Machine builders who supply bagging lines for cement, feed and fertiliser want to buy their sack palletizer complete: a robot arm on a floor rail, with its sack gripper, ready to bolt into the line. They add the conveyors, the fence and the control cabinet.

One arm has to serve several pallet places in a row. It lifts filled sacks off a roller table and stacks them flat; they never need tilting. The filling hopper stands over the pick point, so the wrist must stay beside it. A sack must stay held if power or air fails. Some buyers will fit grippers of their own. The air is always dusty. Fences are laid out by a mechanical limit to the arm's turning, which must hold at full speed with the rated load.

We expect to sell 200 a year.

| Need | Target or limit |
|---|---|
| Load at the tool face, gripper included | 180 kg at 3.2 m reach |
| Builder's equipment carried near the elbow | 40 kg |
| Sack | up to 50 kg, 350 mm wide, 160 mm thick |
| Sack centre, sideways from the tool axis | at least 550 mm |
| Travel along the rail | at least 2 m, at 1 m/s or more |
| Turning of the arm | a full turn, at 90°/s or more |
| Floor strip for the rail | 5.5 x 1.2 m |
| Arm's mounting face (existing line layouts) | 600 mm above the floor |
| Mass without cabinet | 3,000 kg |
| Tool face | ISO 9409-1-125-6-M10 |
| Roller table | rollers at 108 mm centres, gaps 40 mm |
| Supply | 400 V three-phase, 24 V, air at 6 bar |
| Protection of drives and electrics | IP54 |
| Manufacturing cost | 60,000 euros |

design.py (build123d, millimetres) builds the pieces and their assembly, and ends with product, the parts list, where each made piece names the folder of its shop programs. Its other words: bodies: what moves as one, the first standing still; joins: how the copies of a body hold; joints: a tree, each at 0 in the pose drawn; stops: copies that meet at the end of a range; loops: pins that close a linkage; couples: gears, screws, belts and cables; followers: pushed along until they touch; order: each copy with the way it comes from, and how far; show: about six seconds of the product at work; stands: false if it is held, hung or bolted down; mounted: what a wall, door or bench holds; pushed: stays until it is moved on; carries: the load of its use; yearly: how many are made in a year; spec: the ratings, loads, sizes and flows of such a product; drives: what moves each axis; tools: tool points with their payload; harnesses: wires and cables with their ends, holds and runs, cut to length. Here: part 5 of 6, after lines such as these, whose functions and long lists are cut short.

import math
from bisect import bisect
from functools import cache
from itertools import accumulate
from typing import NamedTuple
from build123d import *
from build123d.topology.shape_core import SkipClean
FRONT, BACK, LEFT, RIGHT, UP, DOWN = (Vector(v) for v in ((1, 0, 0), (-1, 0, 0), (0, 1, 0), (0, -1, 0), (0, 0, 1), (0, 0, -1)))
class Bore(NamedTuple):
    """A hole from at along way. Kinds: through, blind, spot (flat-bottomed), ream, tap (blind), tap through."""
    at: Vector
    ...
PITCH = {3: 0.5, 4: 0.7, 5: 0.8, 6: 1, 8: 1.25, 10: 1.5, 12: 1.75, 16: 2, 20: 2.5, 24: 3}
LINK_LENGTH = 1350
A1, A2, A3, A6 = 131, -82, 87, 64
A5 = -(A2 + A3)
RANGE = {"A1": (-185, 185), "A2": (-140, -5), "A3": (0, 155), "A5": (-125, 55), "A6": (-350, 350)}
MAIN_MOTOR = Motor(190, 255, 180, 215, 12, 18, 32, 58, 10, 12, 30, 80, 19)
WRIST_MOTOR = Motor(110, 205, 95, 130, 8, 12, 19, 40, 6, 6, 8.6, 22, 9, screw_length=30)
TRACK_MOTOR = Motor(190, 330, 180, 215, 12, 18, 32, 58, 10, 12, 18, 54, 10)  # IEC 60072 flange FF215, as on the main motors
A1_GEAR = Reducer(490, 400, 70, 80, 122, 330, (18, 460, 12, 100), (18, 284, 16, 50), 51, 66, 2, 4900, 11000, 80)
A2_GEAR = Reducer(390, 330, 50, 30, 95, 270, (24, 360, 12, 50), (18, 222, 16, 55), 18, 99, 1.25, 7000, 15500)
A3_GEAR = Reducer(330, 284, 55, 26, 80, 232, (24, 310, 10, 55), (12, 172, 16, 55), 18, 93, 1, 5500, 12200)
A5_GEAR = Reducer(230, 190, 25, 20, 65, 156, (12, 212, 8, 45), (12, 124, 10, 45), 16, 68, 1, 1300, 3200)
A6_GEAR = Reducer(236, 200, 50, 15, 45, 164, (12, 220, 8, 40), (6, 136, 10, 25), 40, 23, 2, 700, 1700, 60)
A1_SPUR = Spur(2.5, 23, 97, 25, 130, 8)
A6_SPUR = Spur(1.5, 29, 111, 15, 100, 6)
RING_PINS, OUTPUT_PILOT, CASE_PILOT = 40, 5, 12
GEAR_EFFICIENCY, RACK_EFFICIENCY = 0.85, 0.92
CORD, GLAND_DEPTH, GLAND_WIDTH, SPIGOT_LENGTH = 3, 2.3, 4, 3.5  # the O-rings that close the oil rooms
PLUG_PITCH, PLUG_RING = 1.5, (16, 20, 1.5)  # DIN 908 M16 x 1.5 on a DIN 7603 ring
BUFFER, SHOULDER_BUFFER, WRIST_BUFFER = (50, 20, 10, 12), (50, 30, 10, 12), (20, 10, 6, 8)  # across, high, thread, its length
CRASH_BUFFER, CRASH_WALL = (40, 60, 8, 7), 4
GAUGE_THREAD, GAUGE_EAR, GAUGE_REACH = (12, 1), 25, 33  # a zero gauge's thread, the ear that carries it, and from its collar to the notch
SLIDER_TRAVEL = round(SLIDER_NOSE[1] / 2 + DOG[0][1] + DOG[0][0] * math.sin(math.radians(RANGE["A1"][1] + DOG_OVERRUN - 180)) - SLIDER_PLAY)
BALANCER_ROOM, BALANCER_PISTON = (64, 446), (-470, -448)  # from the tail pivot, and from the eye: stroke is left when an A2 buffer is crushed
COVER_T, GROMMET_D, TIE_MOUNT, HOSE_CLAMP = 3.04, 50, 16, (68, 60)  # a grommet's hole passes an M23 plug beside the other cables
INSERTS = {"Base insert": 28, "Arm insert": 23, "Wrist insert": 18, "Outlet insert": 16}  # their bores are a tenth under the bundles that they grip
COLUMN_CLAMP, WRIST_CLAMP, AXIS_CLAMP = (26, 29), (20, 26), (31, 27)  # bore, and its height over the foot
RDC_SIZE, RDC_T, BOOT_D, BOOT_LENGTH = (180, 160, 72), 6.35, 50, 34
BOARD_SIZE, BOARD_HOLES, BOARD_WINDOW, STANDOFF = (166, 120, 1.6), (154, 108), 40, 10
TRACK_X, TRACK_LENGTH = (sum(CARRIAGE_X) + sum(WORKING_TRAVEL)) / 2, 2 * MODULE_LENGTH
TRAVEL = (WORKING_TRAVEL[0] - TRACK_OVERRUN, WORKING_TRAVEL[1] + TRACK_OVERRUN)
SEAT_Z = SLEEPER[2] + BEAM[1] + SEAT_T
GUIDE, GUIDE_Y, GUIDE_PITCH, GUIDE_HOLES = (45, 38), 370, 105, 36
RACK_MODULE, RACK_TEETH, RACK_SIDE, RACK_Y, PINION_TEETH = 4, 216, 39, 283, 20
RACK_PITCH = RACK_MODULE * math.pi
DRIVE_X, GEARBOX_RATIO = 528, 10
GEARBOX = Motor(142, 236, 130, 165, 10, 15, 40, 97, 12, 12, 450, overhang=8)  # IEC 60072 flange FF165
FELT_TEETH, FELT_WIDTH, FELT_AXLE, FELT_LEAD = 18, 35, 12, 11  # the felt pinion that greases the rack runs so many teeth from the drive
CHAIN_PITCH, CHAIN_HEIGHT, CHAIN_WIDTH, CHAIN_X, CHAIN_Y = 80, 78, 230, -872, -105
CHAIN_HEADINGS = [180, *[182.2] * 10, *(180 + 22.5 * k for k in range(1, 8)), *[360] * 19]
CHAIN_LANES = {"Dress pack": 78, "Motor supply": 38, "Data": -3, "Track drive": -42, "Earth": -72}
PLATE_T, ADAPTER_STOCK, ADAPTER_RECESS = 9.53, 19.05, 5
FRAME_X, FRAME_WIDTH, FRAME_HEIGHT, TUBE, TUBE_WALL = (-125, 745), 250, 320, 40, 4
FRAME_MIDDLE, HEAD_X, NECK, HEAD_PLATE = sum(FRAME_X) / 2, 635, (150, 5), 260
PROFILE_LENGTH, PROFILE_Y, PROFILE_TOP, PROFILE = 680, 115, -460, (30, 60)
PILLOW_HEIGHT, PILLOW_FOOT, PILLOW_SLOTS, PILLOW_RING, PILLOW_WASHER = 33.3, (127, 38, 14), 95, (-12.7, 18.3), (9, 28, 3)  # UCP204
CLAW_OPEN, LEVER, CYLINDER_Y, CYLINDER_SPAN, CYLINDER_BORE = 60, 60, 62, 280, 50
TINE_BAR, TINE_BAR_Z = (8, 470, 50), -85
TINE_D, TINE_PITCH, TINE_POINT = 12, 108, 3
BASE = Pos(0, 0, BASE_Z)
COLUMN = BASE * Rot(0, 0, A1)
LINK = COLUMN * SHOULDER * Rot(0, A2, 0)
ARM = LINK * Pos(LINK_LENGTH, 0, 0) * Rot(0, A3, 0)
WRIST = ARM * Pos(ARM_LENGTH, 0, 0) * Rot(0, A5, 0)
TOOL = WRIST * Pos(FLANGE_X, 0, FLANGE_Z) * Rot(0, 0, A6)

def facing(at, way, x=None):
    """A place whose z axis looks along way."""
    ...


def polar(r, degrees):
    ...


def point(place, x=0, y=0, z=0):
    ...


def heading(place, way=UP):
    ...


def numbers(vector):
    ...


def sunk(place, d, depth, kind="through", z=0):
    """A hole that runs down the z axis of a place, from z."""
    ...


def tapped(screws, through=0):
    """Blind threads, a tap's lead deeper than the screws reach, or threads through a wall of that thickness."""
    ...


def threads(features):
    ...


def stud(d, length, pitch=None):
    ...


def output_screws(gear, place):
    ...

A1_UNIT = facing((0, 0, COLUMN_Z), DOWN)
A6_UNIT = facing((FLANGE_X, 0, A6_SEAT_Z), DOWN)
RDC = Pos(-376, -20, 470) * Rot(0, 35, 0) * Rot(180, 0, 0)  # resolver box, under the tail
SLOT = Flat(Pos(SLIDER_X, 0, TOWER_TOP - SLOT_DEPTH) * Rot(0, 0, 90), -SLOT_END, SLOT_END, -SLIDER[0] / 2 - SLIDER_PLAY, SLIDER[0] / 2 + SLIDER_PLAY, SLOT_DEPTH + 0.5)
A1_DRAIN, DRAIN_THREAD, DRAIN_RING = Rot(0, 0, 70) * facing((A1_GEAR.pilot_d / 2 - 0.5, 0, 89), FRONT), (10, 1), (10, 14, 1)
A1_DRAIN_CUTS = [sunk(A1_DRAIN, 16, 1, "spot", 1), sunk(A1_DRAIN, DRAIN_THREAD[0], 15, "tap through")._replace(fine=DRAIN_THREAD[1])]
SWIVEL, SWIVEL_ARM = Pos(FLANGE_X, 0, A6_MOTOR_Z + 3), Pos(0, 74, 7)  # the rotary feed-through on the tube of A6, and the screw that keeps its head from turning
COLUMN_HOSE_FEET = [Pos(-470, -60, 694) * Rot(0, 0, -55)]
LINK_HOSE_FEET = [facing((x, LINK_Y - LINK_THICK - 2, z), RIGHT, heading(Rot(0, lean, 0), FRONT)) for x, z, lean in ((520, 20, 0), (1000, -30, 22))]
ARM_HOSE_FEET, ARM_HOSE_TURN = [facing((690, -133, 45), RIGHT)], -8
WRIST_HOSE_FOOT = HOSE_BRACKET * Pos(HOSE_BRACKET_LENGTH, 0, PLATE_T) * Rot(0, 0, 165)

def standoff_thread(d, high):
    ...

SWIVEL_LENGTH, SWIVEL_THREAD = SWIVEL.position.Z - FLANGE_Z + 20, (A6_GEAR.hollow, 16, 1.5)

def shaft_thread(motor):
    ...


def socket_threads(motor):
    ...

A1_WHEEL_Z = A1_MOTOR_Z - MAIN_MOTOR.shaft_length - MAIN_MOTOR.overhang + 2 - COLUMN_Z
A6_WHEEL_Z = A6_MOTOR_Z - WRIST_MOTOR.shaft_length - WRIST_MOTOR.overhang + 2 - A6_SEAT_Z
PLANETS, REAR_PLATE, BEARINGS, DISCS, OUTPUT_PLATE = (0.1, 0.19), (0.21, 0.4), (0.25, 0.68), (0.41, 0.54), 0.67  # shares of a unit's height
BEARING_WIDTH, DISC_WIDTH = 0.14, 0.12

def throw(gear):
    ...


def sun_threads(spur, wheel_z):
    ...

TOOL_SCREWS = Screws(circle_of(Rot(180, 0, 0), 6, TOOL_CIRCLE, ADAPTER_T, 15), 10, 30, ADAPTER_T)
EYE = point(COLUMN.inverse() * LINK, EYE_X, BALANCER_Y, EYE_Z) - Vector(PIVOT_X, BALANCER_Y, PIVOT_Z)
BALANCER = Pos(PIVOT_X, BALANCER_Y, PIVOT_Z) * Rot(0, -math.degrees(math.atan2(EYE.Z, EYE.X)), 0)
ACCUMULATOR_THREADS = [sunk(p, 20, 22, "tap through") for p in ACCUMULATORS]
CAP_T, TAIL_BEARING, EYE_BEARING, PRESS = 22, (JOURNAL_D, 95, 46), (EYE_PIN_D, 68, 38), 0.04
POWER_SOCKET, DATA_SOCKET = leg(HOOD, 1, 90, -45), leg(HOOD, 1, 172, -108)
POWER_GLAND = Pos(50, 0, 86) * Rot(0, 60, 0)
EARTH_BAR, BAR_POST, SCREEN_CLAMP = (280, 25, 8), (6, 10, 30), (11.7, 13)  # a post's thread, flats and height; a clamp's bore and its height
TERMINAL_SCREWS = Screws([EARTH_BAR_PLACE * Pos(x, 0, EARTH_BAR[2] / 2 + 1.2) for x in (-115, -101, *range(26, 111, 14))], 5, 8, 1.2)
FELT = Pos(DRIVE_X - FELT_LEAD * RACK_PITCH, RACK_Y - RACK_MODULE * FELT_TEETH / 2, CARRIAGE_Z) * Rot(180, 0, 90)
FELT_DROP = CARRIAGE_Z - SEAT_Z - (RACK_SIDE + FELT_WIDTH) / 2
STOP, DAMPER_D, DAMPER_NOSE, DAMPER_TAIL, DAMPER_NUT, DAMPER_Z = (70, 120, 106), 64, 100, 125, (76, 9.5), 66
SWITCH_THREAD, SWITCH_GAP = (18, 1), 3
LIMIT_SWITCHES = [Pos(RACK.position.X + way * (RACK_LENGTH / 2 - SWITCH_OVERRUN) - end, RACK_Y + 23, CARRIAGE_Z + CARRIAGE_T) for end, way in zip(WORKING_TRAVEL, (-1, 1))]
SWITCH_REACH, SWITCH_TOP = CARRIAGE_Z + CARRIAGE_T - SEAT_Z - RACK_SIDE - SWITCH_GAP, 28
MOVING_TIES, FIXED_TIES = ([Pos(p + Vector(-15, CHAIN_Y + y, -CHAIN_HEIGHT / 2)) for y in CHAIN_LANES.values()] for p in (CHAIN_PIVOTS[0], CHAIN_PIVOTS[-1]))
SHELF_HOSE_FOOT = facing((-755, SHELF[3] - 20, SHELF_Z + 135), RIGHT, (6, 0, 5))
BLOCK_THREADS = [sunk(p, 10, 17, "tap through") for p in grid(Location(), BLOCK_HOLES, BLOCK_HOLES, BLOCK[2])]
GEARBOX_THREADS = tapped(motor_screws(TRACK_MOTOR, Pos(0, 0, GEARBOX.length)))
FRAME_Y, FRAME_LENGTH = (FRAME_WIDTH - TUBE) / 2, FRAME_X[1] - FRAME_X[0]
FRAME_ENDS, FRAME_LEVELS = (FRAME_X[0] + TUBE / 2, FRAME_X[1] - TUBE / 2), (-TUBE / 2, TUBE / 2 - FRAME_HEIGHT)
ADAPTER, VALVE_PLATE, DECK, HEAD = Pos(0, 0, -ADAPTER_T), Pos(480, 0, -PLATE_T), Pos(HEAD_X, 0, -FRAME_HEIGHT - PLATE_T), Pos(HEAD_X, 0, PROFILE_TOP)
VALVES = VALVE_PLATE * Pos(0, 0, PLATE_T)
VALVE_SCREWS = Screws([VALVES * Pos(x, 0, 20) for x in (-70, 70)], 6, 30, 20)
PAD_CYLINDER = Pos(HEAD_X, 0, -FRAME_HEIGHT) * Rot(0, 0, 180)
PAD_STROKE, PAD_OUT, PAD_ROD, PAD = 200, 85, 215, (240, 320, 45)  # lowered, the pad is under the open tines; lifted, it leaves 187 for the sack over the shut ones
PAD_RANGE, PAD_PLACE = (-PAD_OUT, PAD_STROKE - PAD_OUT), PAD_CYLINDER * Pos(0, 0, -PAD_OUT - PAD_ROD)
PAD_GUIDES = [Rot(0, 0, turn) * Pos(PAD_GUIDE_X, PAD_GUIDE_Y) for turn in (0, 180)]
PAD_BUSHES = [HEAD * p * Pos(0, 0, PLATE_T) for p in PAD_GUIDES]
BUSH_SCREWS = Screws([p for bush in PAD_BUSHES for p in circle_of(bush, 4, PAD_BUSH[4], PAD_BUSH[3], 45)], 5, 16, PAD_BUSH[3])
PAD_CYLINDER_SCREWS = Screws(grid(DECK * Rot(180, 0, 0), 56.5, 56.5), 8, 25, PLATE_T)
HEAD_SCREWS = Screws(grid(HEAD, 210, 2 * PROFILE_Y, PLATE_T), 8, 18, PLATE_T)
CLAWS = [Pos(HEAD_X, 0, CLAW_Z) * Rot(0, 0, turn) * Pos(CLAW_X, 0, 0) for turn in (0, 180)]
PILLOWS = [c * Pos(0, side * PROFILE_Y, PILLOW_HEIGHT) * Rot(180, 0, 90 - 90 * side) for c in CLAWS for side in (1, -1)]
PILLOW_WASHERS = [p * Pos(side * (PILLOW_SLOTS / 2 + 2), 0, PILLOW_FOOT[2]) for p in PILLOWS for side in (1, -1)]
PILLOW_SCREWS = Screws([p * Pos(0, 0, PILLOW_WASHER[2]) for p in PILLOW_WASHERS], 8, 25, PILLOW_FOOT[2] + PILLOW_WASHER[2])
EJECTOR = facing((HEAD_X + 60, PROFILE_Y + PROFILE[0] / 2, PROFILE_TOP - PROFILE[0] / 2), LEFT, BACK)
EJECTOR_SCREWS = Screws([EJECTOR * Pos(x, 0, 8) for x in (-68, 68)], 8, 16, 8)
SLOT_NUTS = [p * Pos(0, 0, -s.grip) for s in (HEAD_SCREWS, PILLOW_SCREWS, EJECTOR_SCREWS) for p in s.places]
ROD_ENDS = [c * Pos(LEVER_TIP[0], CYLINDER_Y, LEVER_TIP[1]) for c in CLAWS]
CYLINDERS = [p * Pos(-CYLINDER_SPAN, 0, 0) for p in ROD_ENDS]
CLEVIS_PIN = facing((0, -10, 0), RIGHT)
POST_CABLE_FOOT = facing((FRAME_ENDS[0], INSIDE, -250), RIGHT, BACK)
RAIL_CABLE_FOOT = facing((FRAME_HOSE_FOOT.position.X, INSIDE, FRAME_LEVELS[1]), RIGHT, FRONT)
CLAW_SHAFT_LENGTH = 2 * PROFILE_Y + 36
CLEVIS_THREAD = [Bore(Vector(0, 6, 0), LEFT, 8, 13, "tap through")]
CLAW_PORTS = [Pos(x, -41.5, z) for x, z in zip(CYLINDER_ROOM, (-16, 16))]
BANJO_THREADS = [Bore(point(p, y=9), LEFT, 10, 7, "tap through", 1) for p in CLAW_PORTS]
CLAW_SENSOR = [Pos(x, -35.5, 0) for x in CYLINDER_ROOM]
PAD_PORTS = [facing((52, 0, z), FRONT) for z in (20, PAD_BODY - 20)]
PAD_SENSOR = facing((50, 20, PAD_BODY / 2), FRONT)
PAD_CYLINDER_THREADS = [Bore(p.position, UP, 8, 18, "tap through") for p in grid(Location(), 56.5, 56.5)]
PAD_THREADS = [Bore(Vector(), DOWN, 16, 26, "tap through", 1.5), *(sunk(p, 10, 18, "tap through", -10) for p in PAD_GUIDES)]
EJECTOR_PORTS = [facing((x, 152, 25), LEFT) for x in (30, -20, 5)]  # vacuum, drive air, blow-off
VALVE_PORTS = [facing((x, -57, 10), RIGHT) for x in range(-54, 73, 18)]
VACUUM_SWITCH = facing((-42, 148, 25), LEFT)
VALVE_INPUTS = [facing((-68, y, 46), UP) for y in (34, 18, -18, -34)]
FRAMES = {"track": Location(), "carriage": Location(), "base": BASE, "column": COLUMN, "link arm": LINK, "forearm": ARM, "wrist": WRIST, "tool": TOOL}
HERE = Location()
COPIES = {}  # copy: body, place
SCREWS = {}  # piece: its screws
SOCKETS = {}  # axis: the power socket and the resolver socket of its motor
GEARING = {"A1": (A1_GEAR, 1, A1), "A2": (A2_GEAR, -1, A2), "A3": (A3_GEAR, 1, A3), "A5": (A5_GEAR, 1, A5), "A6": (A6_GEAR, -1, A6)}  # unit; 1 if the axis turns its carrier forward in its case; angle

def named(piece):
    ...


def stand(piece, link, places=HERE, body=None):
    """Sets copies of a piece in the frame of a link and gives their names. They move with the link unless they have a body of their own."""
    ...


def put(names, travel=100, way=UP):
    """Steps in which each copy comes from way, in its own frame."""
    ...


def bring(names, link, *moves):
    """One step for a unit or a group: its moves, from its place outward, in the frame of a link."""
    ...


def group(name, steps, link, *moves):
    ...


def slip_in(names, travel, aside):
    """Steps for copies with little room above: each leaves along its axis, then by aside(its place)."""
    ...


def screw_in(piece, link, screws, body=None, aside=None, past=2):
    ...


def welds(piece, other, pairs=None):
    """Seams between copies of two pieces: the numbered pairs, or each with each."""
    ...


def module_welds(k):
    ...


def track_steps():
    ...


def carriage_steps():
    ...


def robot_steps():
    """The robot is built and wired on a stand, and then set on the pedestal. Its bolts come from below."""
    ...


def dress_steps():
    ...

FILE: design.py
def claw_steps(k):
    body, across = f"claw {k + 1}", lambda y: CLAWS[k] * facing((0, y, 0), RIGHT)
    hub, (thick, _, high) = PROFILE_Y - PILLOW_RING[1] - 0.5, TINE_BAR
    steps = [
        *put(stand("Claw shaft", "tool", across(CLAW_SHAFT_LENGTH / 2), body)), *put(stand("Claw lever", "tool", across(CYLINDER_Y + PLATE_T / 2), body), 120, DOWN),
        *put(stand("Claw arm", "tool", across(hub), body), 80, DOWN), *put(stand("Claw arm", "tool", across(PLATE_T - hub), body), 80),
        *put(stand("Tine bar", "tool", CLAWS[k] * Pos(thick / 2, 0, TINE_BAR_Z - high / 2) * Rot(0, 0, 90), body), 60, DOWN),
        *put(stand("Tine", "tool", [CLAWS[k] * Pos(thick + TINE_D / 2, TINE_PITCH * n, TINE_BAR_Z - 10) for n in range(-2, 3)], body), 60, DOWN)]
    steps += [step for n, way in enumerate((DOWN, UP)) for step in bring(stand("Pillow block", "tool", PILLOWS[2 * k + n]), "tool", heading(across(0), way) * 60)]
    return group(body, steps, "tool", DOWN * 150)


def gripper_steps():
    upright, sides = Pos(0, 0, -FRAME_HEIGHT / 2) * Rot(0, 90, 0), (FRAME_Y, -FRAME_Y)
    rails, rungs = ([stand(piece, "tool", [Pos(x, y, z) * turn for x, y in spots]) for z in FRAME_LEVELS]
                    for piece, spots, turn in (("Frame rail", [(FRAME_MIDDLE, y) for y in sides], HERE), ("Frame rung", [(x, 0) for x in FRAME_ENDS], Rot(0, 0, 90))))
    nuts, across = stand("Slot nut", "tool", SLOT_NUTS), heading(TOOL, LEFT)
    outward = lambda p: across * math.copysign(300, (p - TOOL.position).dot(across))
    steps = [
        *put(rails[0]), *put(rungs[0] + stand("Frame rung", "tool", Pos(FRAME_MIDDLE, 0, FRAME_LEVELS[0]) * Rot(0, 0, 90))), *put(stand("Adapter plate", "tool", ADAPTER) + stand("Valve plate", "tool", VALVE_PLATE)),
        *put(stand("Frame post", "tool", [Pos(x, y) * upright for x in FRAME_ENDS for y in sides]) + stand("Frame stay", "tool", [Pos(FRAME_MIDDLE, y) * upright for y in sides]), 50, FRONT),
        *put(rails[1], 50, DOWN), *put(rungs[1], 60, DOWN), *put(stand("Deck plate", "tool", DECK), 50, DOWN), *put(stand("Neck", "tool", HEAD * Pos(0, 0, PLATE_T)), 50, DOWN),
        *put(stand("Head plate", "tool", HEAD), 50, DOWN), *put(stand("Cylinder lug", "tool", [p * facing((0, PLATE_T / 2, 0), RIGHT) for p in CYLINDERS]), 50, RIGHT),
        *bring(stand("Pad cylinder", "tool", PAD_CYLINDER) + stand("Pad rod", "tool", PAD_CYLINDER * Pos(0, 0, -PAD_OUT), "pad"), "tool", UP * 700), *screw_in("Pad cylinder screw", "tool", PAD_CYLINDER_SCREWS)]
    for k, side in enumerate((1, -1)):
        profile = stand("Head profile", "tool", Pos(HEAD_X, side * PROFILE_Y, PROFILE_TOP - PROFILE[1] / 2))
        own = sorted((p.position.X, nut) for nut, p in zip(nuts, SLOT_NUTS) if side * p.position.Y > 0)
        steps += group(f"profile {k + 1}", [{"put": profile}, *(step for _, nut in own for step in bring([nut], "tool", FRONT * PROFILE_LENGTH))], "tool", DOWN * 200)
    steps += screw_in("Head screw", "tool", HEAD_SCREWS)
    for k, (foot, end) in enumerate(zip(CYLINDERS, ROD_ENDS), 1):
        steps += bring([c for part in ("Claw cylinder", "Lock valve") for c in stand(part, "tool", foot, f"claw cylinder {k}")] + stand("Claw rod", "tool", end, f"claw rod {k}"), "tool", DOWN * 300) + claw_steps(k - 1)
        steps += slip_in(stand("Shoulder screw", "tool", foot * CLEVIS_PIN, f"claw cylinder {k}") + stand("Shoulder screw", "tool", end * CLEVIS_PIN, f"claw rod {k}"), 31, lambda p: DOWN * 400)
    steps += [*slip_in(stand("Pillow washer", "tool", PILLOW_WASHERS), 5, outward), *screw_in("Pillow screw", "tool", PILLOW_SCREWS, aside=outward),
              *put(stand("Pad nut", "tool", PAD_PLACE, "pad"), 40, DOWN), *put(stand("Suction pad", "tool", PAD_PLACE, "pad"), 30, DOWN), *put(stand("Pad bush", "tool", PAD_BUSHES), 80),
              *screw_in("Bush screw", "tool", BUSH_SCREWS), *put(stand("Pad guide", "tool", [PAD_PLACE * p * Pos(0, 0, -10) for p in PAD_GUIDES], "pad"), 220),
              *put(stand("Ejector", "tool", EJECTOR)), *screw_in("Ejector screw", "tool", EJECTOR_SCREWS), *put(stand("Valve block", "tool", VALVES)), *screw_in("Valve screw", "tool", VALVE_SCREWS),
              *put(stand("Tube cap", "tool", [facing((x, y, z), way) for x, way in zip(FRAME_X, (BACK, FRONT)) for z in FRAME_LEVELS for y in sides]), 30)]
    return [*group("gripper", steps, "tool", DOWN * 200), *screw_in("Tool screw", "tool", TOOL_SCREWS)]


HOSE_FEET = {"carriage": SHELF_HOSE_FOOT, "column": COLUMN_HOSE_FEET, "link arm": LINK_HOSE_FEET, "forearm": [p * Rot(0, 0, ARM_HOSE_TURN) for p in ARM_HOSE_FEET], "wrist": WRIST_HOSE_FOOT}
ORDER = [*track_steps(), *carriage_steps(), *robot_steps(), *gripper_steps(), *dress_steps()]


# ---------------------------------------------------------------- What the pieces are

ORANGE, DARK, LIGHT, GREY, BLACK, SILVER = "#e8541c paint", "#2b2b2d paint", "#c9c9c0 paint", "#6d7272 paint", "#141415 paint", "#c2c5c7 paint"
STEEL, STRONG_STEEL, IRON, CAST_ALUMINIUM = "mild steel S235", "structural steel S355", "ductile iron", "aluminium A356"
GEAR_STEEL, PIN_STEEL, STAINLESS = "case-hardening steel 16MnCr5", "alloy steel 42CrMo4", "stainless steel 304"


def made(material, finish, *pieces, **cuts):
    """Entries of made pieces; cuts, by folder, are the holes of those that have threads."""
    folders = {piece: piece.lower().replace(" ", "_") for piece in pieces}
    return {piece: {"folder": folder, "material": material, "finish": finish, **({"threads": threads(cuts[folder])} if folder in cuts else {})} for piece, folder in folders.items()}


def bought(name, material, finish, grams, tapped_holes=()):
    return {"bought": name, "material": material, "finish": finish, "grams": grams, **({"threads": tapped_holes} if tapped_holes else {})}


def motor_pieces(kind, motor, kilowatts, rpm, grams):
    name = f"AC servomotor 400 V {kilowatts} kW, {motor.torque} N m and {motor.amps} A at standstill, {motor.peak} N m peak, up to {rpm} rpm, with 24 V brake, resolver, PT1000 and shaft seal"
    parts = (("housing", "aluminium", BLACK), ("stator", "steel", "copper"), ("rotor", "steel", "steel"), ("brake", "steel", "blackened steel"), ("resolver", "steel", "steel"),
             ("bearing", "bearing steel", "ground steel"), ("socket", "zinc", "nickel"))
    holes = {"housing": threads(socket_threads(motor)), "rotor": threads(shaft_thread(motor)), "socket": stud(16, 7)}
    return {f"{kind} motor {part}": bought(name, material, finish, g, holes.get(part)) for (part, material, finish), g in zip(parts, (*grams, 90))}


def gear_pieces(axis, gear, grams, sun=(), case=(), tube=()):
    name = f"{'hollow ' * bool(gear.hollow)}two-stage cycloidal reducer, {gear.ratio:.4g} to 1, {gear.rated} N m at {SPEED[axis] / 12:.0f} rpm, {gear.peak} N m peak"
    holes = {"gear carrier": [*tapped(output_screws(gear, HERE)), *tube], "gear sun": sun, "gear case": case}
    looks = {"gear case": (IRON, ORANGE), "gear carrier": (IRON, "blackened steel"), **dict.fromkeys(("gear seal", "gear O-ring"), ("rubber NBR", "black rubber"))}
    return {f"{axis} {part}": bought(name, *looks.get(part, ("bearing steel", "ground steel")), g, threads(holes.get(part, ())))
            for part, g in zip(("gear case", "gear carrier", "gear sun", "main bearing", "gear seal", "crankshaft", "cycloid disc", "gear O-ring"), (*grams, round(gear.pilot_d / 37)))}


SPEED = {"Track": 1250, "A1": 105, "A2": 107, "A3": 114, "A5": 173, "A6": 242}
BALANCER_NAME, GEARBOX_NAME = "hydropneumatic counterbalance cylinder 60/40, ported at the gland, with two accumulators of 0.8 l, charged to 110 bar", f"planetary gearbox size 142, {GEARBOX_RATIO} to 1, {GEARBOX.torque} N m"
GUIDE_NAME, SWIVEL_NAME = "profile rail and low carriage 45, 3720 long, 77 kN", "rotary feed-through, one air way of 8 for 10 bar and five slip rings 24 V 2 A"
FELT_NAME = f"felt lubricating pinion, module {RACK_MODULE}, {FELT_TEETH} teeth, on a hollow axle M10"
CLAW_CYLINDER_NAME, PAD_CYLINDER_NAME = "compact air cylinder 50 x 60 with clevises, double pilot-operated check valve and position sensor, 1178 N at 6 bar", f"ISO air cylinder 63 x {PAD_STROKE} with long rod and position sensor, 1870 N at 6 bar"
CONNECTOR_NAME = "heavy-duty connector size 24 B, modular, 25 poles and PE, 690 V 40 A, with gasket"
TAIL_BEARING_NAME, EYE_BEARING_NAME = ("sealed double-row cylindrical roller bearing, locating, {} x {} x {}, clearance C3".format(*sizes) for sizes in (TAIL_BEARING, EYE_BEARING))
PIECES = {
    **made(IRON, DARK, "Base"), **made(IRON, ORANGE, "Column", "Link arm"), **made(CAST_ALUMINIUM, ORANGE, "Forearm", "Wrist body"), **made("aluminium 7075-T6", ORANGE, "Tool flange"),
    **made(STEEL, ORANGE, "Shoulder cover", "Elbow cover", "Tip cover"), **made(GEAR_STEEL, "ground steel", "A1 pinion", "A1 wheel", "A6 pinion", "A6 wheel", "Track pinion"),
    **made(PIN_STEEL, "blackened steel", "Tail pin", "Eye pin", "Tail cap", "Eye cap", "Tail spacer"), **made(STEEL, DARK, "Box plate", "Box hood", "Box bar", "Box cover", "Resolver plate", "Cable bracket", "Hose bracket", "Boot guard"), **made("FR4", "green plastic", "Resolver board"),
    **made(STEEL, GREY, "Sleeper", "Beam", "Tie", "Joint bar", "Far seat", "Near seat", "Stop pad", "Chain tray", "Tray pad", "End plate", "End stop", "Track cover"),
    **made(STRONG_STEEL, LIGHT, "Carriage plate", "Pedestal end", "Pedestal side", "Pedestal gusset", "Pedestal top", "Drive plate"), **made(STEEL, LIGHT, "Shelf gusset", "Chain shelf", "Hose lug", "Jack lug"),
    **made(STRONG_STEEL, "zinc steel", "Thrust ring"), **made("HDPE", "black plastic", "Coil tray"), **made("brass C360", "brass", "Earth bar"),
    **made("foam", "black rubber", "Box gasket"), **made(PIN_STEEL, "blackened steel", "Trailing stop"), **made(STRONG_STEEL, DARK, "Stop keeper"),
    **made(STEEL, SILVER, "Frame rail", "Frame rung", "Frame post", "Frame stay", "Adapter plate", "Valve plate", "Deck plate", "Neck", "Head plate", "Cylinder lug"),
    **made("aluminium 6063-T6", "aluminium", "Head profile"), **made(STAINLESS, "stainless steel", "Claw shaft", "Claw lever", "Claw arm", "Tine bar", "Tine"),
    **motor_pieces("Track", TRACK_MOTOR, 3.8, 3000, (7500, 9500, 7000, 2600, 250, 370)),
    **motor_pieces("Main", MAIN_MOTOR, 5.8, 4000, (7600, 8600, 6200, 2600, 250, 370)),
    **motor_pieces("Wrist", WRIST_MOTOR, 2.3, 5000, (2700, 2200, 1700, 800, 200, 80)),
    **gear_pieces("A1", A1_GEAR, (64000, 55000, 3000, 4200, 250, 2900, 12000), sun_threads(A1_SPUR, A1_WHEEL_Z), case=A1_DRAIN_CUTS),
    **gear_pieces("A2", A2_GEAR, (27000, 31000, 2000, 2200, 180, 1700, 6900)),
    **gear_pieces("A3", A3_GEAR, (18000, 21000, 1700, 1500, 140, 1050, 4700)),
    **gear_pieces("A5", A5_GEAR, (5700, 6500, 300, 450, 70, 300, 1300)),
    **gear_pieces("A6", A6_GEAR, (5600, 7500, 2200, 500, 70, 250, 1250), sun_threads(A6_SPUR, A6_WHEEL_Z), tube=[sunk(A6_UNIT.inverse() * SWIVEL, SWIVEL_THREAD[0], SWIVEL_THREAD[1] + 4, "tap")._replace(fine=SWIVEL_THREAD[2])]),
    "Gearbox case": bought(GEARBOX_NAME, "steel", BLACK, 11000, threads(GEARBOX_THREADS)),
    "Gearbox output": bought(GEARBOX_NAME, "steel", "ground steel", 6500, threads(shaft_thread(GEARBOX))),
    "Gearbox input": bought(GEARBOX_NAME, "steel", "ground steel", 1300),
    "Guide": bought(GUIDE_NAME, "bearing steel", "ground steel", 37500),
    "Guide block": bought(GUIDE_NAME, "bearing steel", "ground steel", 2700, threads(BLOCK_THREADS)),
    "Rack": bought("hardened and ground rack, module 4, 39 x 39 x 2714", "steel C45", "ground steel", 28500),
    "Felt axle": bought(FELT_NAME, "steel", "zinc steel", 100, stud(10, 12)),
    "Felt pinion": bought(FELT_NAME, "felt", "#b8ad96 plastic", 60),
    "Lubricator": bought("gas-driven single-point lubricator, 60 cm3 of open-gear lubricant in 12 months, M10", "PA6", "#d8d2b8 plastic", 130, stud(10, 11)),
    "Drag chain": bought("closed energy chain 68 x 210, pitch 80, R200", "PA6", "black plastic", 14000),
    "Track damper": bought("hydraulic shock absorber M64 x 2, stroke 50, 1870 J", "steel", "blackened steel", 2900, stud(DAMPER_D, DAMPER_TAIL, 2)),
    "Damper nut": bought("slotted lock nut M64 x 2", "steel", "blackened steel", 90, threads([Bore(Vector(), UP, DAMPER_D, DAMPER_NUT[1], "tap", 2)])),
    "Limit switch": bought("inductive proximity sensor M18 x 1, 8 mm, 24 V, with lock nut and M12 socket", "brass", "nickel", 60, stud(SWITCH_THREAD[0], round(SWITCH_REACH, 1), SWITCH_THREAD[1])),
    "Gauge cartridge": bought("mastering gauge cartridge M12 x 1 with cap", "steel", "zinc steel", 40, stud(GAUGE_THREAD[0], GAUGE_EAR, GAUGE_THREAD[1])),
    "Swivel rotor": bought(SWIVEL_NAME, "aluminium", "aluminium", 1100, stud(*SWIVEL_THREAD)),
    "Swivel head": bought(SWIVEL_NAME, "aluminium", BLACK, 1000),
    **{f"{kind} motor O-ring": {"bought": f"ORING {motor.spigot - 2 * CORD}x{CORD}", "material": "rubber NBR"} for kind, motor in (("Main", MAIN_MOTOR), ("Wrist", WRIST_MOTOR))},
    "Crash buffer": bought("crash buffer 40 x 60, wall 4, M8: steel folding tube for one use, 165 kN over 42 mm, 6930 J", "steel", "zinc steel", 235, stud(*CRASH_BUFFER[2:])),
    "Buffer": bought("polyurethane buffer 50 x 20, M10", "TPU", "#ece8dc plastic", 80, stud(*BUFFER[2:])),
    "Shoulder buffer": bought("polyurethane buffer 50 x 30, M10", "TPU", "#ece8dc plastic", 100, stud(*SHOULDER_BUFFER[2:])),
    "Wrist buffer": bought("polyurethane buffer 20 x 10, M6", "TPU", "#ece8dc plastic", 10, stud(*WRIST_BUFFER[2:])),
    "A1 tube seal": bought("shaft seal 90 x 110 x 12", "rubber NBR", "black rubber", 45),
    "A6 tube seal": bought("shaft seal 70 x 90 x 10", "rubber NBR", "black rubber", 30),
    "Oil plug": bought("screw plug DIN908 M16x1.5, steel, hexagon socket 8", "steel", "zinc steel", 22, stud(16, 12, PLUG_PITCH)),

    "Plug ring": bought("sealing ring DIN7603 16 x 20 x 1.5", "copper", "copper", 1.5),
    "Drain plug": bought("magnetic screw plug DIN908 M10x1, steel, hexagon socket 5", "steel", "zinc steel", 7, stud(DRAIN_THREAD[0], 8, DRAIN_THREAD[1])),
    "Drain ring": bought("sealing ring DIN7603 10 x 14 x 1", "copper", "copper", 0.7),
    "Cable boot": bought("conical cable boot 18 for a hole of 50", "rubber EPDM", "black rubber", 20),
    "Cable clamp": bought("split flanged cable clamp 40 with two M5 pinch screws", "aluminium", BLACK, 95),
    **{piece: bought(f"slit insert for a cable clamp 40, bundles of {bore + 1} to {bore + 4}", "rubber EPDM", "black rubber", 35) for piece, bore in INSERTS.items()},
    **{piece: bought(f"hinged rubber-lined cable clamp {bore}, stud M8", "aluminium", BLACK, 60, stud(8, 12))
       for piece, (bore, _) in (("Axis clamp", AXIS_CLAMP), ("Column clamp", COLUMN_CLAMP), ("Wrist clamp", WRIST_CLAMP))},
    "Small grommet": bought("slit cable grommet 20 for a hole of 50", "rubber EPDM", "black rubber", 37),
    "Hose clamp": bought("hinged conduit clamp 68, stud M8", "PA6", "black plastic", 90, stud(8, 12)),
    "Tie mount": bought("cable tie mount, stud M8", "PA6", "black plastic", 10, stud(8, 12)),
    "Small tie mount": bought("cable tie mount, stud M4", "PA6", "black plastic", 6, stud(4, 6)),
    "Balancer barrel": bought(BALANCER_NAME, "steel", BLACK, 27000, threads(ACCUMULATOR_THREADS)),
    "Balancer rod": bought(BALANCER_NAME, "steel", "chrome", 6000),
    "Tail bearing": bought(TAIL_BEARING_NAME, "bearing steel", "ground steel", 900), "Tail inner ring": bought(TAIL_BEARING_NAME, "bearing steel", "ground steel", 360),
    "Eye bearing": bought(EYE_BEARING_NAME, "bearing steel", "ground steel", 400), "Eye inner ring": bought(EYE_BEARING_NAME, "bearing steel", "ground steel", 160),
    "Tail shim": bought("shim washer DIN988 60 x 75 x 1", "steel", "ground steel", 12),
    "Accumulator": bought(BALANCER_NAME, "steel", BLACK, 3500, stud(20, 16)),
    "Power socket": bought(CONNECTOR_NAME, "aluminium", "#9a9c98 paint", 420),
    "Power plug": bought(CONNECTOR_NAME, "aluminium", "#9a9c98 paint", 650),
    "Data socket": bought("flange socket M23, 12 poles, with gasket", "zinc", "nickel", 60),
    "Blanking plug": bought("blanking plug for a hole of 32", "rubber EPDM", "black rubber", 10),
    "Core plug": bought("blanking plug for a hole of 52", "rubber EPDM", "black rubber", 14),
    "Screw cap": bought("cover cap for a socket screw M16", "TPU", "black plastic", 3),
    "Tube cap": bought("ribbed cap for square tube 40 x 40 x 4", "TPU", "#c2c5c7 plastic", 9),
    "Resolver box": bought("die-cast enclosure 180 x 160 x 72 with foamed-in gasket", "aluminium", BLACK, 900),
    "Standoff": bought("hexagon standoff M3 x 10, male and female", "brass", "nickel", 2, stud(3, 6) + threads(standoff_thread(3, STANDOFF))),
    "Bar post": bought("hexagon standoff M6 x 30, male and female", "brass", "nickel", 20, stud(BAR_POST[0], 6) + threads(standoff_thread(*BAR_POST[::2]))),
    "Screen clamp": bought("screen clamp for cables of 8 to 12, stud M4", "steel", "zinc steel", 20, stud(4, 7)),
    "Slot nut": bought("slot nut M8 for slot 8", "steel", "zinc steel", 10, threads([Bore(Vector(0, 0, -2.2), DOWN, 8, 6, "tap")])),
    "Pillow block": bought("pillow block UCP204, shaft 20, 33.3 high, bolts 95 apart", "cast iron", "zinc steel", 660),
    "Pillow washer": bought("large washer ISO7094 M8, 28 x 3", "steel", "zinc steel", 13),
    "Claw cylinder": bought(CLAW_CYLINDER_NAME, "aluminium", "aluminium", 800, threads(CLEVIS_THREAD + BANJO_THREADS)),
    "Lock valve": bought(CLAW_CYLINDER_NAME, "aluminium", "aluminium", 60, [{**thread, "male": True} for thread in threads([b._replace(depth=b.depth - 1) for b in BANJO_THREADS])]),
    "Claw rod": bought(CLAW_CYLINDER_NAME, "steel", "chrome", 450, threads(CLEVIS_THREAD)),
    "Shoulder screw": bought("shoulder screw ISO7379 10 x 16, M8", "steel", "blackened steel", 25, [{"male": True, "d": 8, "pitch": PITCH[8], "from": [0, 0, -16], "to": [0, 0, -29]}]),
    "Pad cylinder": bought(PAD_CYLINDER_NAME, "aluminium", BLACK, 2100, threads(PAD_CYLINDER_THREADS)),
    "Pad rod": bought(PAD_CYLINDER_NAME, "steel", "chrome", 1400, [{"male": True, "d": 16, "pitch": 1.5, "from": [0, 0, 12 - PAD_ROD], "to": [0, 0, -PAD_ROD - 24]}]),
    "Suction pad": bought("sack suction plate 240 x 320 with foam lip", "aluminium", BLACK, 3200, threads(PAD_THREADS)),
    "Pad guide": bought("hardened and ground guide shaft 20 x 320 with M10 stud", "steel", "chrome", 790, stud(10, 15)),
    "Pad bush": bought("long flanged linear ball bearing LMF20LUU, 20 x 32 x 80", "bearing steel", "ground steel", 260),
    "Ejector": bought("multi-stage vacuum ejector with silencer, check valve, blow-off port on the pad's side of it and vacuum sensor, 6 bar", "aluminium", "aluminium", 1500),
    "Valve block": bought("IO-Link valve terminal with four inputs, manual dump valve and silencers, 24 V 1 W: three bistable 5/2 valves behind a check valve, "
                          "and ahead of it a bistable 3/2 for suction and a spring-return 3/2 for blow-off", "aluminium", BLACK, 1500),
    "Track pinion washer": bought("shaft end washer 12.5 x 50 x 6", "steel", "blackened steel", 86),
    "A1 pinion washer": bought("shaft end washer 12.5 x 42 x 6", "steel", "blackened steel", 60),
    "A6 pinion washer": bought("shaft end washer 6.5 x 29 x 6", "steel", "blackened steel", 30),
    "Foot washer": {"bought": "ISO7089 M24", "finish": "blackened steel"}, "Foot nut": {"bought": "ISO4032 M24", "finish": "blackened steel"},
    "Socket nut": {"bought": "ISO10511 M4"}, "Tool dowel": {"bought": "ISO2338 10x20"},
    "Joint nut": {"bought": "ISO4032 M16"}, "Jack nut": {"bought": "ISO4035 M10"}, "Clamp nut": {"bought": "ISO4032 M8"}, "Drive washer": {"bought": "ISO7089 M12"},
    "Wrist dowel": bought("hardened and ground diamond locating dowel 8 p6 x 20, head e7", "steel", "ground steel", 7),
    "Foot pin": {"bought": "ISO2338 16x40"}, "Flattened pin": bought("hardened and ground locating dowel 16 p6 x 40 with flattened head", "steel", "ground steel", 50), "Pad nut": {"bought": "ISO4035 M16x1.5"},
    **{piece: {"bought": f"{s.standard} M{s.d}x{s.length}"} for piece, s in SCREWS.items()},
}

OWN = [(1, 1), (2, 2)]
CLAMPED = dict(zip((c for c in COPIES if c.rsplit("-", 1)[0] in INSERTS), named("Cable clamp")))
# Rubber grommets, plugs and the boot are pushed in and hold by their barbs; dowel and foot pins are m6 or p6 in H7. All stand as pressed
JOINS = [
    *module_welds(0), *module_welds(1), *welds("Jack lug", "Carriage plate"),
    *(w for wall in ("Pedestal end", "Pedestal side") for plate in ("Carriage plate", "Pedestal top") for w in welds(wall, plate)), *welds("Pedestal end", "Pedestal side"),
    *welds("Pedestal gusset", "Carriage plate"), *welds("Pedestal gusset", "Pedestal end", [(k + 1, k // 2 + 1) for k in range(4)]), *welds("Tray pad", "Chain tray"),
    *welds("Shelf gusset", "Pedestal end", [(1, 2), (2, 2)]), *welds("Shelf gusset", "Chain shelf"), *welds("Chain shelf", "Pedestal top"), *welds("Hose lug", "Chain shelf"),
    *welds("Box hood", "Box plate"), *welds("Box bar", "Box hood"),
    *welds("Frame rung", "Frame rail", [(i + n, k + n) for n in (0, 2) for i in (1, 2) for k in (1, 2)] + [(5, 1), (5, 2)]),
    *welds("Frame post", "Frame rail", [(i + n, k + n) for n in (0, 1) for i in (1, 3) for k in (1, 3)]), *welds("Frame stay", "Frame rail", [*OWN, (1, 3), (2, 4)]),
    *(w for plate, k in (("Adapter plate", 1), ("Valve plate", 1), ("Deck plate", 3)) for w in welds(plate, "Frame rail", [(1, k), (1, k + 1)])),
    *welds("Neck", "Deck plate"), *welds("Neck", "Head plate"), *welds("Cylinder lug", "Head plate"), *welds("Claw lever", "Claw shaft", OWN),
    *(w for other in ("Claw shaft", "Tine bar") for w in welds("Claw arm", other, [(k + 1, k // 2 + 1) for k in range(4)])), *welds("Tine", "Tine bar", [(k + 1, k // 5 + 1) for k in range(10)]),
    ["A1 tube seal-1", "Column-1", "press"], ["A6 tube seal-1", "Wrist body-1", "press"], ["Tool dowel-1", "Tool flange-1", "press"], ["Wrist dowel-1", "Forearm-1", "press"],
    ["Cable boot-1", "Resolver plate-1", "press"], *([gasket, cover, "glue"] for gasket, cover in zip(named("Box gasket"), named("Box cover"))),
    *([c, "Box hood-1", "press"] for c in named("Blanking plug")), *([c, "Balancer barrel-1", "press"] for c in named("Tail bearing")), ["Eye bearing-1", "Balancer rod-1", "press"],
    ["Foot pin-1", "Pedestal top-1", "press"], ["Flattened pin-1", "Pedestal top-1", "press"], *([c, "Tail pin-1", "press"] for c in named("Tail inner ring")), ["Eye inner ring-1", "Eye pin-1", "press"],
    *([insert, clamp, "clamp"] for insert, clamp in CLAMPED.items()),
    ["Core plug-1", "Link arm-1", "press"], ["Screw cap-1", "Tail screw-1", "press"], *([cap, rail, "press"] for cap, rail in zip(named("Tube cap"), 2 * named("Frame rail"))),
    *([c, other, "press"] for c, other in zip(named("Small grommet"), named("Pedestal end"))),
]


# ---------------------------------------------------------------- How it moves


def pivot(place, way=UP):
    return {"at": numbers(place.position), "axis": numbers(heading(place, way))}


def joint(name, on, place, way=UP, limits=None, kind="hinge", moves=None):
    return {"name": name, "type": kind, "on": on, "moves": moves or name, **pivot(place, way), **({"range": list(limits)} if limits else {})}


def spin(copy, on):
    """The hinge of the body of a copy, about the copy's z axis."""
    body, place = COPIES[copy]
    return joint(body, on, place)


def gear_train(axis, spur=None):
    """Hinges and couples inside a drive."""
    gear, way, _ = GEARING[axis]
    case, carrier, sun = (f"{axis} gear {part}-1" for part in ("case", "carrier", "sun"))
    cranks, discs, link, turning = named(f"{axis} crankshaft"), named(f"{axis} cycloid disc"), COPIES[case][0], COPIES[sun][0]
    main = next(j for j in AXES if j["name"] == axis)
    moved, orbit = case if main["moves"] == link else carrier, sorted(way * RING_PINS * end for end in main["range"])
    joints = [spin(sun, link), *(spin(c, COPIES[carrier][0]) for c in cranks),
              *(joint(COPIES[c][0], f"{axis} crank 1", COPIES[cranks[0]][1] * Pos(side * throw(gear), 0, gear.z(share + DISC_WIDTH / 2)), UP, orbit) for c, side, share in zip(discs, (1, -1), DISCS))]
    couples = [{"follows": turning, "drive": axis, "ratio": way * gear.ratio, "between": [sun, moved], "unit": True},
               *({"follows": COPIES[c][0], "drive": turning, "ratio": -RING_PINS / gear.ratio, "between": [c, sun], "unit": True} for c in cranks),
               *({"follows": COPIES[c][0], "drive": f"{axis} crank 1", "ratio": -1, "between": [c, cranks[0]], "unit": True} for c in discs)]
    if spur:
        joints.append(spin(f"{axis} pinion-1", link))
        couples.append({"follows": f"{axis} rotor", "drive": turning, "ratio": spur.wheel / spur.pinion, "between": [f"{axis} pinion-1", f"{axis} wheel-1"]})
    return joints, couples


def drive(axis, by, rated, peak, speed, brake=True):
    return {"joint": axis, "by": by, "rated": rated, "peak": peak, "speed": speed, "brake": brake}


def servo(kind, number):
    return [f"{kind} motor housing-{number}", f"{kind} motor rotor-{number}"]


def geared(axis, kind, number, motor, spur=None):
    """A drive gives the lesser of what its motor makes through the gearing and what its gear unit bears."""
    gear = GEARING[axis][0]
    gain = gear.ratio * (spur.wheel / spur.pinion if spur else 1) * GEAR_EFFICIENCY
    return drive(axis, servo(kind, number), min(int(motor.torque * gain), gear.rated), min(int(motor.peak * gain), gear.peak), SPEED[axis])


def thrust(torque):
    """Newtons along the track, for a torque of its motor."""
    return int(min(torque * GEARBOX_RATIO, GEARBOX.torque) * RACK_EFFICIENCY / (RACK_MODULE * PINION_TEETH / 2000))


def reach(track, a1, a2, a3, a6):
    """Joint values of a pose in which the flange stays level."""
    return {"Track": track, "A1": a1 - A1, "A2": a2 - A2, "A3": a3 - A3, "A5": -a2 - a3 - A5, "A6": a6 - A6}


def sweep_of(axis):
    return [limit - GEARING[axis][2] for limit in RANGE[axis]]


def claws(angle):
    return {"claw 1": angle, "claw 2": angle}


AXES = [{**joint("Track", "track", Pos(0, 0, SEAT_Z + GUIDE[1]), FRONT, TRAVEL, "slide", "carriage"), "flexes": "Drag chain-1"},
        joint("A1", "carriage", BASE * A1_UNIT, DOWN, sweep_of("A1"), moves="column"),
        joint("A2", "column", LINK, LEFT, sweep_of("A2"), moves="link arm"),
        joint("A3", "link arm", ARM, LEFT, sweep_of("A3"), moves="forearm"),
        joint("A5", "forearm", WRIST, LEFT, sweep_of("A5"), moves="wrist"),
        joint("A6", "wrist", TOOL, UP, sweep_of("A6"), moves="tool")]
TRAINS = [gear_train("A1", A1_SPUR), gear_train("A2"), gear_train("A3"), gear_train("A5"), gear_train("A6", A6_SPUR)]
JOINTS = [*AXES, *(j for joints, _ in TRAINS for j in joints), spin("Track pinion-1", "carriage"), spin("Track motor rotor-1", "carriage"),
          joint("felt pinion", "carriage", FELT * Pos(0, 0, FELT_DROP + FELT_WIDTH / 2), DOWN),
          joint("balancer", "column", COLUMN * BALANCER, LEFT), joint("balancer rod", "balancer", COLUMN * BALANCER, FRONT, [x - piston - EYE.length for x, piston in zip(BALANCER_ROOM, BALANCER_PISTON)], "slide"),
          joint("trailing stop", "carriage", BASE * Pos(SLOT.at), LEFT, (-SLIDER_TRAVEL, SLIDER_TRAVEL), "slide"),
          {**joint("pad", "tool", TOOL * PAD_CYLINDER, DOWN, PAD_RANGE, "slide"), "after": claws(CLAW_OPEN)},
          *(j for k, (claw, foot) in enumerate(zip(CLAWS, CYLINDERS), 1) for j in (
              joint(f"claw {k}", "tool", TOOL * claw, RIGHT, (0, CLAW_OPEN)), joint(f"claw cylinder {k}", "tool", TOOL * foot, LEFT),
              joint(f"claw rod {k}", f"claw cylinder {k}", TOOL * foot, BACK, (0, LEVER), "slide")))]
COUPLES = [*(c for _, couples in TRAINS for c in couples),
           {"follows": "Track pinion", "drive": "Track", "ratio": 360 / (RACK_PITCH * PINION_TEETH), "between": ["Track pinion-1", "Rack-1"]},
           {"follows": "felt pinion", "drive": "Track", "ratio": 360 / (RACK_PITCH * FELT_TEETH), "between": ["Felt pinion-1", "Rack-1"]},
           {"follows": "Track rotor", "drive": "Track pinion", "ratio": GEARBOX_RATIO, "between": ["Gearbox input-1", "Gearbox output-1"], "unit": True}]


# ---------------------------------------------------------------- Wiring
# The controller stands in a cabinet of its own, with the six servo drivers, the brake outputs and the stop circuit, which cuts the drivers and drops the brakes.
# 400 V servo outputs: A1, A2, A3 19 A each and A5, A6 9 A each, through the motor cable, the power socket and the Robot harness; track 10 A, through its own cable.
# The drivers allow three times these currents for two seconds, and trip on overload, short circuit and the motors' PT1000.
# Earth: one lead of 6 mm2 joins the power socket's leading contact to the earth bar, and this the five motors and their cables' screens, the connector box, the column and the link arm.
# Base and track have an earth lead each.
# 24 V brake outputs: 1 A each, in the motor's own cable. 24 V 0.3 A: the resolver board, through the data cable; it makes 15 V, 5 V and 3.3 V, excites the five resolvers and reports by RS-485.
# The track's resolver goes straight to its driver, and its two limit switches (24 V 0.02 A) to the stop circuit.
# 24 V 0.3 A and IO-Link: the gripper's valve terminal, with 6 bar of air, through the dress pack and the rotary feed-through of A6. It reads the three cylinders' sensors and the vacuum sensor.


def end(copy, by, place, way=UP, **more):
    return {"on": copy, "by": by, "at": numbers(place.position), "out": numbers(heading(place, way)), **more}


def hold(place, way=FRONT, **by):
    return {**by, "at": numbers(place.position), "along": numbers(heading(place, way))}


def grommet(copy):
    return hold(COPIES[copy][1] * Pos(0, 0, -3), UP, by=copy)


def clamped(insert):
    return hold(COPIES[insert][1] * Pos(0, 0, 8), UP, by=insert, **({} if insert == "Base insert-1" else {"after": CLAMPED[insert]}))


def in_clamp(copy, sizes):
    return hold(COPIES[copy][1] * Pos(0, 0, sizes[1]), by=copy)


def led(link, *points):
    return [numbers(point(FRAMES[link], *p)) for p in points]


def motor_ends(axis):
    return {f"{axis}{use}": end(copy, by, COPIES[copy][1] * Pos(30, 0, 20), FRONT, keyed="by its insert and its lead's length")
            for use, by, copy in zip("pr", ("M23 6", "M23 12"), SOCKETS[axis])}


def motor_cores(axis):
    """Net, pin at the motor, size, colour and amps of each core of a motor's cable."""
    size, amps = (1.5, WRIST_MOTOR.amps) if axis in ("A5", "A6") else (2.5, TRACK_MOTOR.amps) if axis == "Track" else (4, MAIN_MOTOR.amps)
    return [("PE", "3", size, "green-yellow", 0), *((f"{axis} {net}", pin, size, colour, amps) for net, pin, colour in zip("UVW", "126", ("brown", "black", "grey"))),
            (f"{axis} BR+", "4", 1, "red", 1), (f"{axis} BR-", "5", 1, "blue", 1)]


def motor_cable(axis, start):
    cores = motor_cores(axis)
    size = cores[0][2]
    return {"kind": f"6x{size}{' PTFE' * (size == 4)} screened robot cable 600 V", "d": {1.5: 10, 2.5: 12, 4: 11.7}[size], "from": start, "to": f"{axis}p",
            "cores": [[net, "M" * (start == "cabinet") + str(k), pin, colour + f" {own} mm2" * (own != size), amps] for k, (net, pin, own, colour, amps) in enumerate(cores, 1)]}


def motor_tails(axis):
    """Behind the screen clamp the jacket ends: the earth core goes to the bar, and the others to the motor's module of the power socket."""
    return [[net, f"{axis}strip.{k + 1}", f"{axis}module.{k}" if k else f"{axis}bar.1", f"{size} mm2 PTFE 600 V {colour}", amps] for k, (net, _, size, colour, amps) in enumerate(motor_cores(axis))]


def bar_end(number, way):
    """A ring terminal on the earth bar, whose wire leaves toward way."""
    copy = f"Terminal screw-{number}"
    return end(copy, "ring M5", Pos(point(COPIES[copy][1], z=-TERMINAL_SCREWS.grip)), way, row=numbers(UP))


def sensor_cable(start, to):
    return {"kind": "3x0.14 robot cable", "d": 3.6, "from": start, "to": to, "amps": 0.02}


def earth_end(copy, way):
    """A ring terminal under an earth screw."""
    place = COPIES[copy][1]
    return end(copy, "ring M8", place * Pos(0, 0, -1.5), way, row=numbers(heading(place)))


# Net, pin at the motor and colour; the ninth core is the screen's drain wire
RESOLVER_CORES = [("SIN_P_{}", 1, "green"), ("SIN_N_{}", 2, "yellow"), ("COS_P_{}", 11, "grey"), ("COS_N_{}", 12, "pink"), ("TEMP_{}", 8, "red"), ("GND", 9, "blue"),
                  ("EXC_P_{}", 10, "white"), ("EXC_N_{}", 7, "brown"), ("SCREEN", 3, "black")]


def resolver_cable(axis, start):
    return {"kind": "9x0.14 screened twisted-pair robot cable", "d": 6, "from": start, "to": f"{axis}r",
            "cores": [[net.format(axis), str(k), str(pin), colour, 0.05] for k, (net, pin, colour) in enumerate(RESOLVER_CORES, 1)]}


def tied(link, foot, d):
    """The hold of a bundle, d across, on the tie mount that stands at foot."""
    place = FRAMES[link] * foot
    return hold(place * Pos(0, 0, TIE_MOUNT + d / 2), BACK, tie=next(c for c in named("Tie mount") + named("Small tie mount") if COPIES[c][1].position == place.position))


def covered(cover, *via):
    return {"via": list(via), "cover": cover}


def through_chain(name, d, ends, holds, runs, cables=(), wires=()):
    """A harness that comes from the cabinet along the tray and through the drag chain, in its own lane."""
    moving, fixed = (feet[list(CHAIN_LANES).index(name)] for feet in (MOVING_TIES, FIXED_TIES))
    outside = Vector(TRACK_X + TRACK_LENGTH / 2 + 40, fixed.position.Y, fixed.position.Z + d / 2 + 2)
    return {"name": name, "ends": {"cabinet": {"by": "open", "at": numbers(outside), "out": numbers(BACK)}, **ends},
            "holds": {"fixed": tied("track", fixed, d), "moving": tied("carriage", moving, d), **holds},
            "runs": [{"via": ["cabinet", round(outside.X - fixed.position.X) + 4, "fixed"], "in": "Chain tray-1"}, {"via": ["fixed", CHAIN_PITCH * len(CHAIN_HEADINGS) - 30, "moving"], "chain": True}, *runs],
            "cables": list(cables), "wires": list(wires)}


# Inside the base the sleeved harness makes one open turn round its tray and rises through A1. Between its two clamps it twists by 130 degrees a metre
COIL = [(*polar(r, 120 - 60 * k), z) for k, (r, z) in enumerate(((160, 50), (165, 30), (150, 40), (100, 90), (40, 180)))]
BOX_LENGTHS = {"A1": (131, 150, 205), "A2": (128, 165, 160), "A3": (123, 185, 115), "A5": (128, 205, 75), "A6": (135, 230, 44)}  # of a motor cable in the connector box: jacket, cores, earth core


def robot_harness():
    axes = list(GEARING)
    data = [[net, str(k), str(k), colour, 0.3] for k, (net, colour) in enumerate((("+24V", "brown"), ("GND", "blue"), ("RS485_A", "white"), ("RS485_B", "grey"), ("SCREEN", "black")), 1)]
    socket, screens = BASE * POWER_SOCKET * Pos(0, 0, -12), dict(zip(axes, named("Screen clamp")))
    return {
        "name": "Robot", "after": "Wrist clamp-1",
        "ends": {**{f"{axis}module": end("Power socket-1", "ferrule", socket * Pos(36 - 18 * k, 0), DOWN, pins={str(n + 1): numbers(point(socket, 32 - 18 * k + 8 * (n % 2), 5 * n - 10)) for n in range(5)}) for k, axis in enumerate(axes)},
                 **{f"{axis}strip": hold(COPIES[copy][1] * Pos(20, 0, SCREEN_CLAMP[1]), by="strip", body="carriage") for axis, copy in screens.items()},
                 **{f"{axis}bar": bar_end(7 - k, BACK) for k, axis in enumerate(axes)}, "column_bar": bar_end(1, FRONT), "link_bar": bar_end(2, FRONT),
                 "data": end("Data socket-1", "solder", BASE * DATA_SOCKET * Pos(0, 0, -10), DOWN, row=numbers(LEFT), pitch=3),
                 "column_pe": earth_end("Earth screw-4", BACK), "link_pe": earth_end("Earth screw-5", FRONT),
                 "link": {"board": "Resolver board-1", "ref": "J1"}, **{f"{axis}b": {"board": "Resolver board-1", "ref": f"J{k}", "keyed": "by its label"} for k, axis in enumerate(axes, 2)},
                 **{name: plug for axis in axes for name, plug in motor_ends(axis).items()}},
        "holds": {**{f"{axis}screen": in_clamp(copy, SCREEN_CLAMP) for axis, copy in screens.items()},
                  **{name: clamped(insert) for name, insert in zip(("box", "gland", "outlet", "hub", "elbow", "tip"), CLAMPED)},
                  "axis": in_clamp("Axis clamp-1", AXIS_CLAMP), "drum": in_clamp("Column clamp-1", COLUMN_CLAMP), "pot": in_clamp("Wrist clamp-1", WRIST_CLAMP),
                  "rdc": hold(COLUMN * RDC * Pos(0, 0, 4 - BOOT_LENGTH), UP, by="Cable boot-1"), "shoulder": hold(COLUMN * Pos(110, 110, 575), (0.4, 0.2, -0.9))},
        "runs": [*(run for axis, (jacket, cores, earth) in BOX_LENGTHS.items()
                   for run in (["box", jacket, f"{axis}screen", 20, f"{axis}strip"], covered("ties", f"{axis}strip", cores, f"{axis}module"), [f"{axis}strip", earth, f"{axis}bar"])),
                 ["data", 235, "box"], ["column_bar", 145, "box"], ["link_bar", 135, "box"], covered("sleeve", "box", 1400, *led("base", *COIL, (0, 0, 280)), "axis"),
                 ["axis", 420, *led("column", (20, -10, 670), (70, 50, 690), (30, 113, 645)), "A1p"], ["axis", 390, *led("column", (20, 10, 670), (20, 90, 705)), "A1r"],
                 ["axis", 250, *led("column", (0, 40, 630), (0, 80, 560)), "column_pe"],
                 covered("ties", "axis", 620, *led("column", (-10, -30, 680), (-90, -112, 630), (-240, -112, 580), (-310, -60, 560)), "rdc"),
                 *(["rdc", 190, numbers(point(COLUMN * RDC, (-35, 35)[k // 3], 18 * (k % 3 - 1), 64)), plug] for k, plug in enumerate(["link", *(f"{axis}b" for axis in axes)])),
                 ["axis", 275, *led("column", (45, 50, 665)), "shoulder"], ["shoulder", 177, "A2p"], ["shoulder", 250, "A2r"],
                 covered("braid", "axis", 640, *led("column", (25, -55, 650), (25, -130, 570), (-35, -205, 484)), "drum", 730, *led("column", (160, -320, 385), (310, -460, 540)), "hub"),
                 ["hub", 176, "link_pe"],
                 covered("braid", "hub", 1557, *led("link arm", (110, -240, 0), (LINK_LENGTH - 110, -240, 0)), "elbow"), covered("braid", "elbow", 780, *led("forearm", (120, -430, 60), (430, -310, 100)), "gland"),
                 ["gland", 450, *led("forearm", (420, -40, 40), (290, -10, 80)), "outlet"], ["outlet", 160, "A3p"], ["outlet", 200, "A3r"],
                 covered("braid", "gland", 817, *led("forearm", (620, -55, 10), (1120, -70, 0)), "tip"), covered("braid", "tip", 465, *led("wrist", (90, -250, -20), (200, -140, -15)), "pot"),
                 ["pot", 280, "A5p"], ["pot", 325, "A5r"], ["pot", 315, *led("wrist", (250, 155, 35)), "A6p"], ["pot", 325, *led("wrist", (250, 150, 80)), "A6r"]],
        "wires": [*(wire for axis in axes for wire in motor_tails(axis)), *(["PE", f"{part}_bar.1", f"{part}_pe.1", "4 mm2 flex green-yellow"] for part in ("column", "link"))],
        "cables": [*(motor_cable(axis, f"{axis}strip") for axis in axes), *(resolver_cable(axis, f"{axis}b") for axis in axes),
                   {"kind": "5x0.22 screened twisted-pair robot cable", "d": 5.5, "from": "data", "to": "link", "cores": data}]}


def earth_lead(name, terminal, length, other):
    """A lead from a terminal of the earth bar, inside the connector box."""
    return {"name": name, "after": "Wrist clamp-1", "ends": {"bar": bar_end(terminal, FRONT), "other": other}, "runs": [["bar", length, "other"]], "wires": [["PE", "bar.1", "other.1", "6 mm2 flex green-yellow"]]}


def gripper_harness():
    rearward = (BACK, FRONT)  # toward the flange, in the frames of the two claw cylinders
    ports = [(f"Lock valve-{k}", TOOL * foot * p * facing(way * 7, way)) for k, (foot, way) in enumerate(zip(CYLINDERS, rearward), 1) for p in CLAW_PORTS]
    ports += [*(("Pad cylinder-1", TOOL * PAD_CYLINDER * p) for p in PAD_PORTS), *(("Ejector-1", TOOL * EJECTOR * p) for p in EJECTOR_PORTS[1:])]
    sensors = [*(end(f"Claw cylinder-{k}", "lead", TOOL * foot * p, way) for k, (foot, p, way) in enumerate(zip(CYLINDERS, CLAW_SENSOR, rearward), 1)),
               end("Pad cylinder-1", "M8 3", TOOL * PAD_CYLINDER * PAD_SENSOR), end("Ejector-1", "M8 3", TOOL * EJECTOR * VACUUM_SWITCH)]
    return {
        "name": "Gripper air",
        "ends": {**{f"valve{k}": end("Valve block-1", "fitting", TOOL * VALVES * p) for k, p in enumerate(VALVE_PORTS)}, **{f"port{k}": end(copy, "fitting", p) for k, (copy, p) in enumerate(ports)},
                 **{f"input{k}": end("Valve block-1", "M8 3", TOOL * VALVES * p, keyed="by its label") for k, p in enumerate(VALVE_INPUTS)}, **{f"sensor{k}": sensor for k, sensor in enumerate(sensors)}},
        "holds": {"loom": hold(TOOL * Pos(500, 70, 130), (-1, 4, -1)), "post": tied("tool", POST_CABLE_FOOT, 29), "rail": tied("tool", RAIL_CABLE_FOOT, 29), "head": hold(TOOL * Pos(440, 10, -430), DOWN),
                  "side": hold(TOOL * Pos(600, -FRAME_WIDTH / 2 - 14, -30), DOWN)},
        "runs": [*([f"valve{k}", 335 - 10 * k, *led("tool", (430 + 18 * k, -110, 70), (470 + 10 * k, -40, 145 - 4 * k)), "loom"] for k in range(4)),
                 *([f"input{k}", 190, *led("tool", (460, 5 - 10 * k, 140)), "loom"] for k in (0, 1)),
                 covered("conduit 22", "loom", 855, *led("tool", (430, 160, 20), (290, 150, -150), (100, 60, -240)), "post", 760, *led("tool", (-200, 54, -310), (-110, 54, -365), (120, 54, -330)), "rail", 190, "head"),
                 *(["head", length, f"port{k}"] for k, length in enumerate((250, 320, 205, 120))), ["head", 245, "sensor0"], ["head", 135, "sensor1"],
                 *([f"valve{k}", 251 - 6 * k, *led("tool", (520 + 8 * k, -125, 60)), "side"] for k in range(4, 8)),
                 *([f"input{k}", 390, *led("tool", (420, -70, 155), (490, -140, 70)), "side"] for k in (2, 3)),
                 *(["side", length, *led("tool", (530, -80, -140)), name] for name, length in (("port4", 370), ("port5", 330), ("sensor2", 235))),
                 *(["side", length, *led("tool", (660, -80, -130), (680, 110, -180), (x, 160, -250)), name] for name, x, length in (("port6", 715, 520), ("port7", 690, 520), ("sensor3", 737, 500)))],
        "cables": [*({"kind": "blue PU hose 6x4", "d": 6, "from": f"valve{k}", "to": f"port{k}"} for k in range(len(ports))), *(sensor_cable(f"input{k}", f"sensor{k}") for k in range(len(sensors)))]}


def supply_ends(copy, places, prefix=""):
    """Where the gripper's air hose and cable end on a copy."""
    return {prefix + name: end(copy, by, COPIES[copy][1] * p) for name, by, p in zip(("air", "valves"), ("fitting", "M12 5"), places)}


def supply_lines(air, valves):
    return [{"kind": "blue PU hose 12x8", "d": 12, "from": air, "to": "air"}, {"kind": "5x0.5 robot cable", "d": 7, "from": valves, "to": "valves", "amps": 0.3}]


EARTH_WIRE = "16 mm2 flex green-yellow"
DRESS_CLAMPS = {name: in_clamp(copy, HOSE_CLAMP) for name, copy in zip(("start", "tail", "low", "high", "arm", "wrist"), named("Hose clamp"))}
HARNESSES = [
    through_chain("Motor supply", 28, {"plug": end("Power socket-1", "heavy-duty", BASE * POWER_SOCKET * POWER_GLAND * Pos(0, 0, 30), drawn="Power plug-1")}, {}, [["moving", 296, [-780, -60, 648], [-715, -50, 742], "plug"]],
                  [{"kind": "10x6 + 6x2.5 + 10x1 screened motor cable for chains", "d": 28, "from": "cabinet", "to": "plug", "amps": MAIN_MOTOR.amps}]),
    through_chain("Data", 8, {"plug": end("Data socket-1", "M23 12", BASE * DATA_SOCKET * Pos(0, 0, 22))}, {}, [["moving", 360, [-800, -106, 650], "plug"]],
                  [{"kind": "screened data cable for chains", "d": 8, "from": "cabinet", "to": "plug", "amps": 0.3}]),
    through_chain("Track drive", 18, {**motor_ends("Track"), **{f"limit{k}": end(f"Limit switch-{k}", "M12 4", p * Pos(0, 0, SWITCH_TOP), keyed="by its lead's length") for k, p in enumerate(LIMIT_SWITCHES, 1)}},
                  {"rear": grommet("Small grommet-2"), "front": grommet("Small grommet-1"), "fork": hold(Pos(622, 357, 563), UP)},
                  [covered("ties", "moving", 645, [-700, -140, 605], [-560, -145, 540], "rear", 685, "front", 510, [470, 350, 460], "fork"), ["fork", 125, "Trackp"], ["fork", 205, "Trackr"],
                   ["front", 265, [350, 230, 500], "limit1"], ["front", 525, [560, 145, 480], [635, 240, 465], "limit2"]],
                  [motor_cable("Track", "cabinet"), resolver_cable("Track", "cabinet"), sensor_cable("cabinet", "limit1"), sensor_cable("cabinet", "limit2")]),
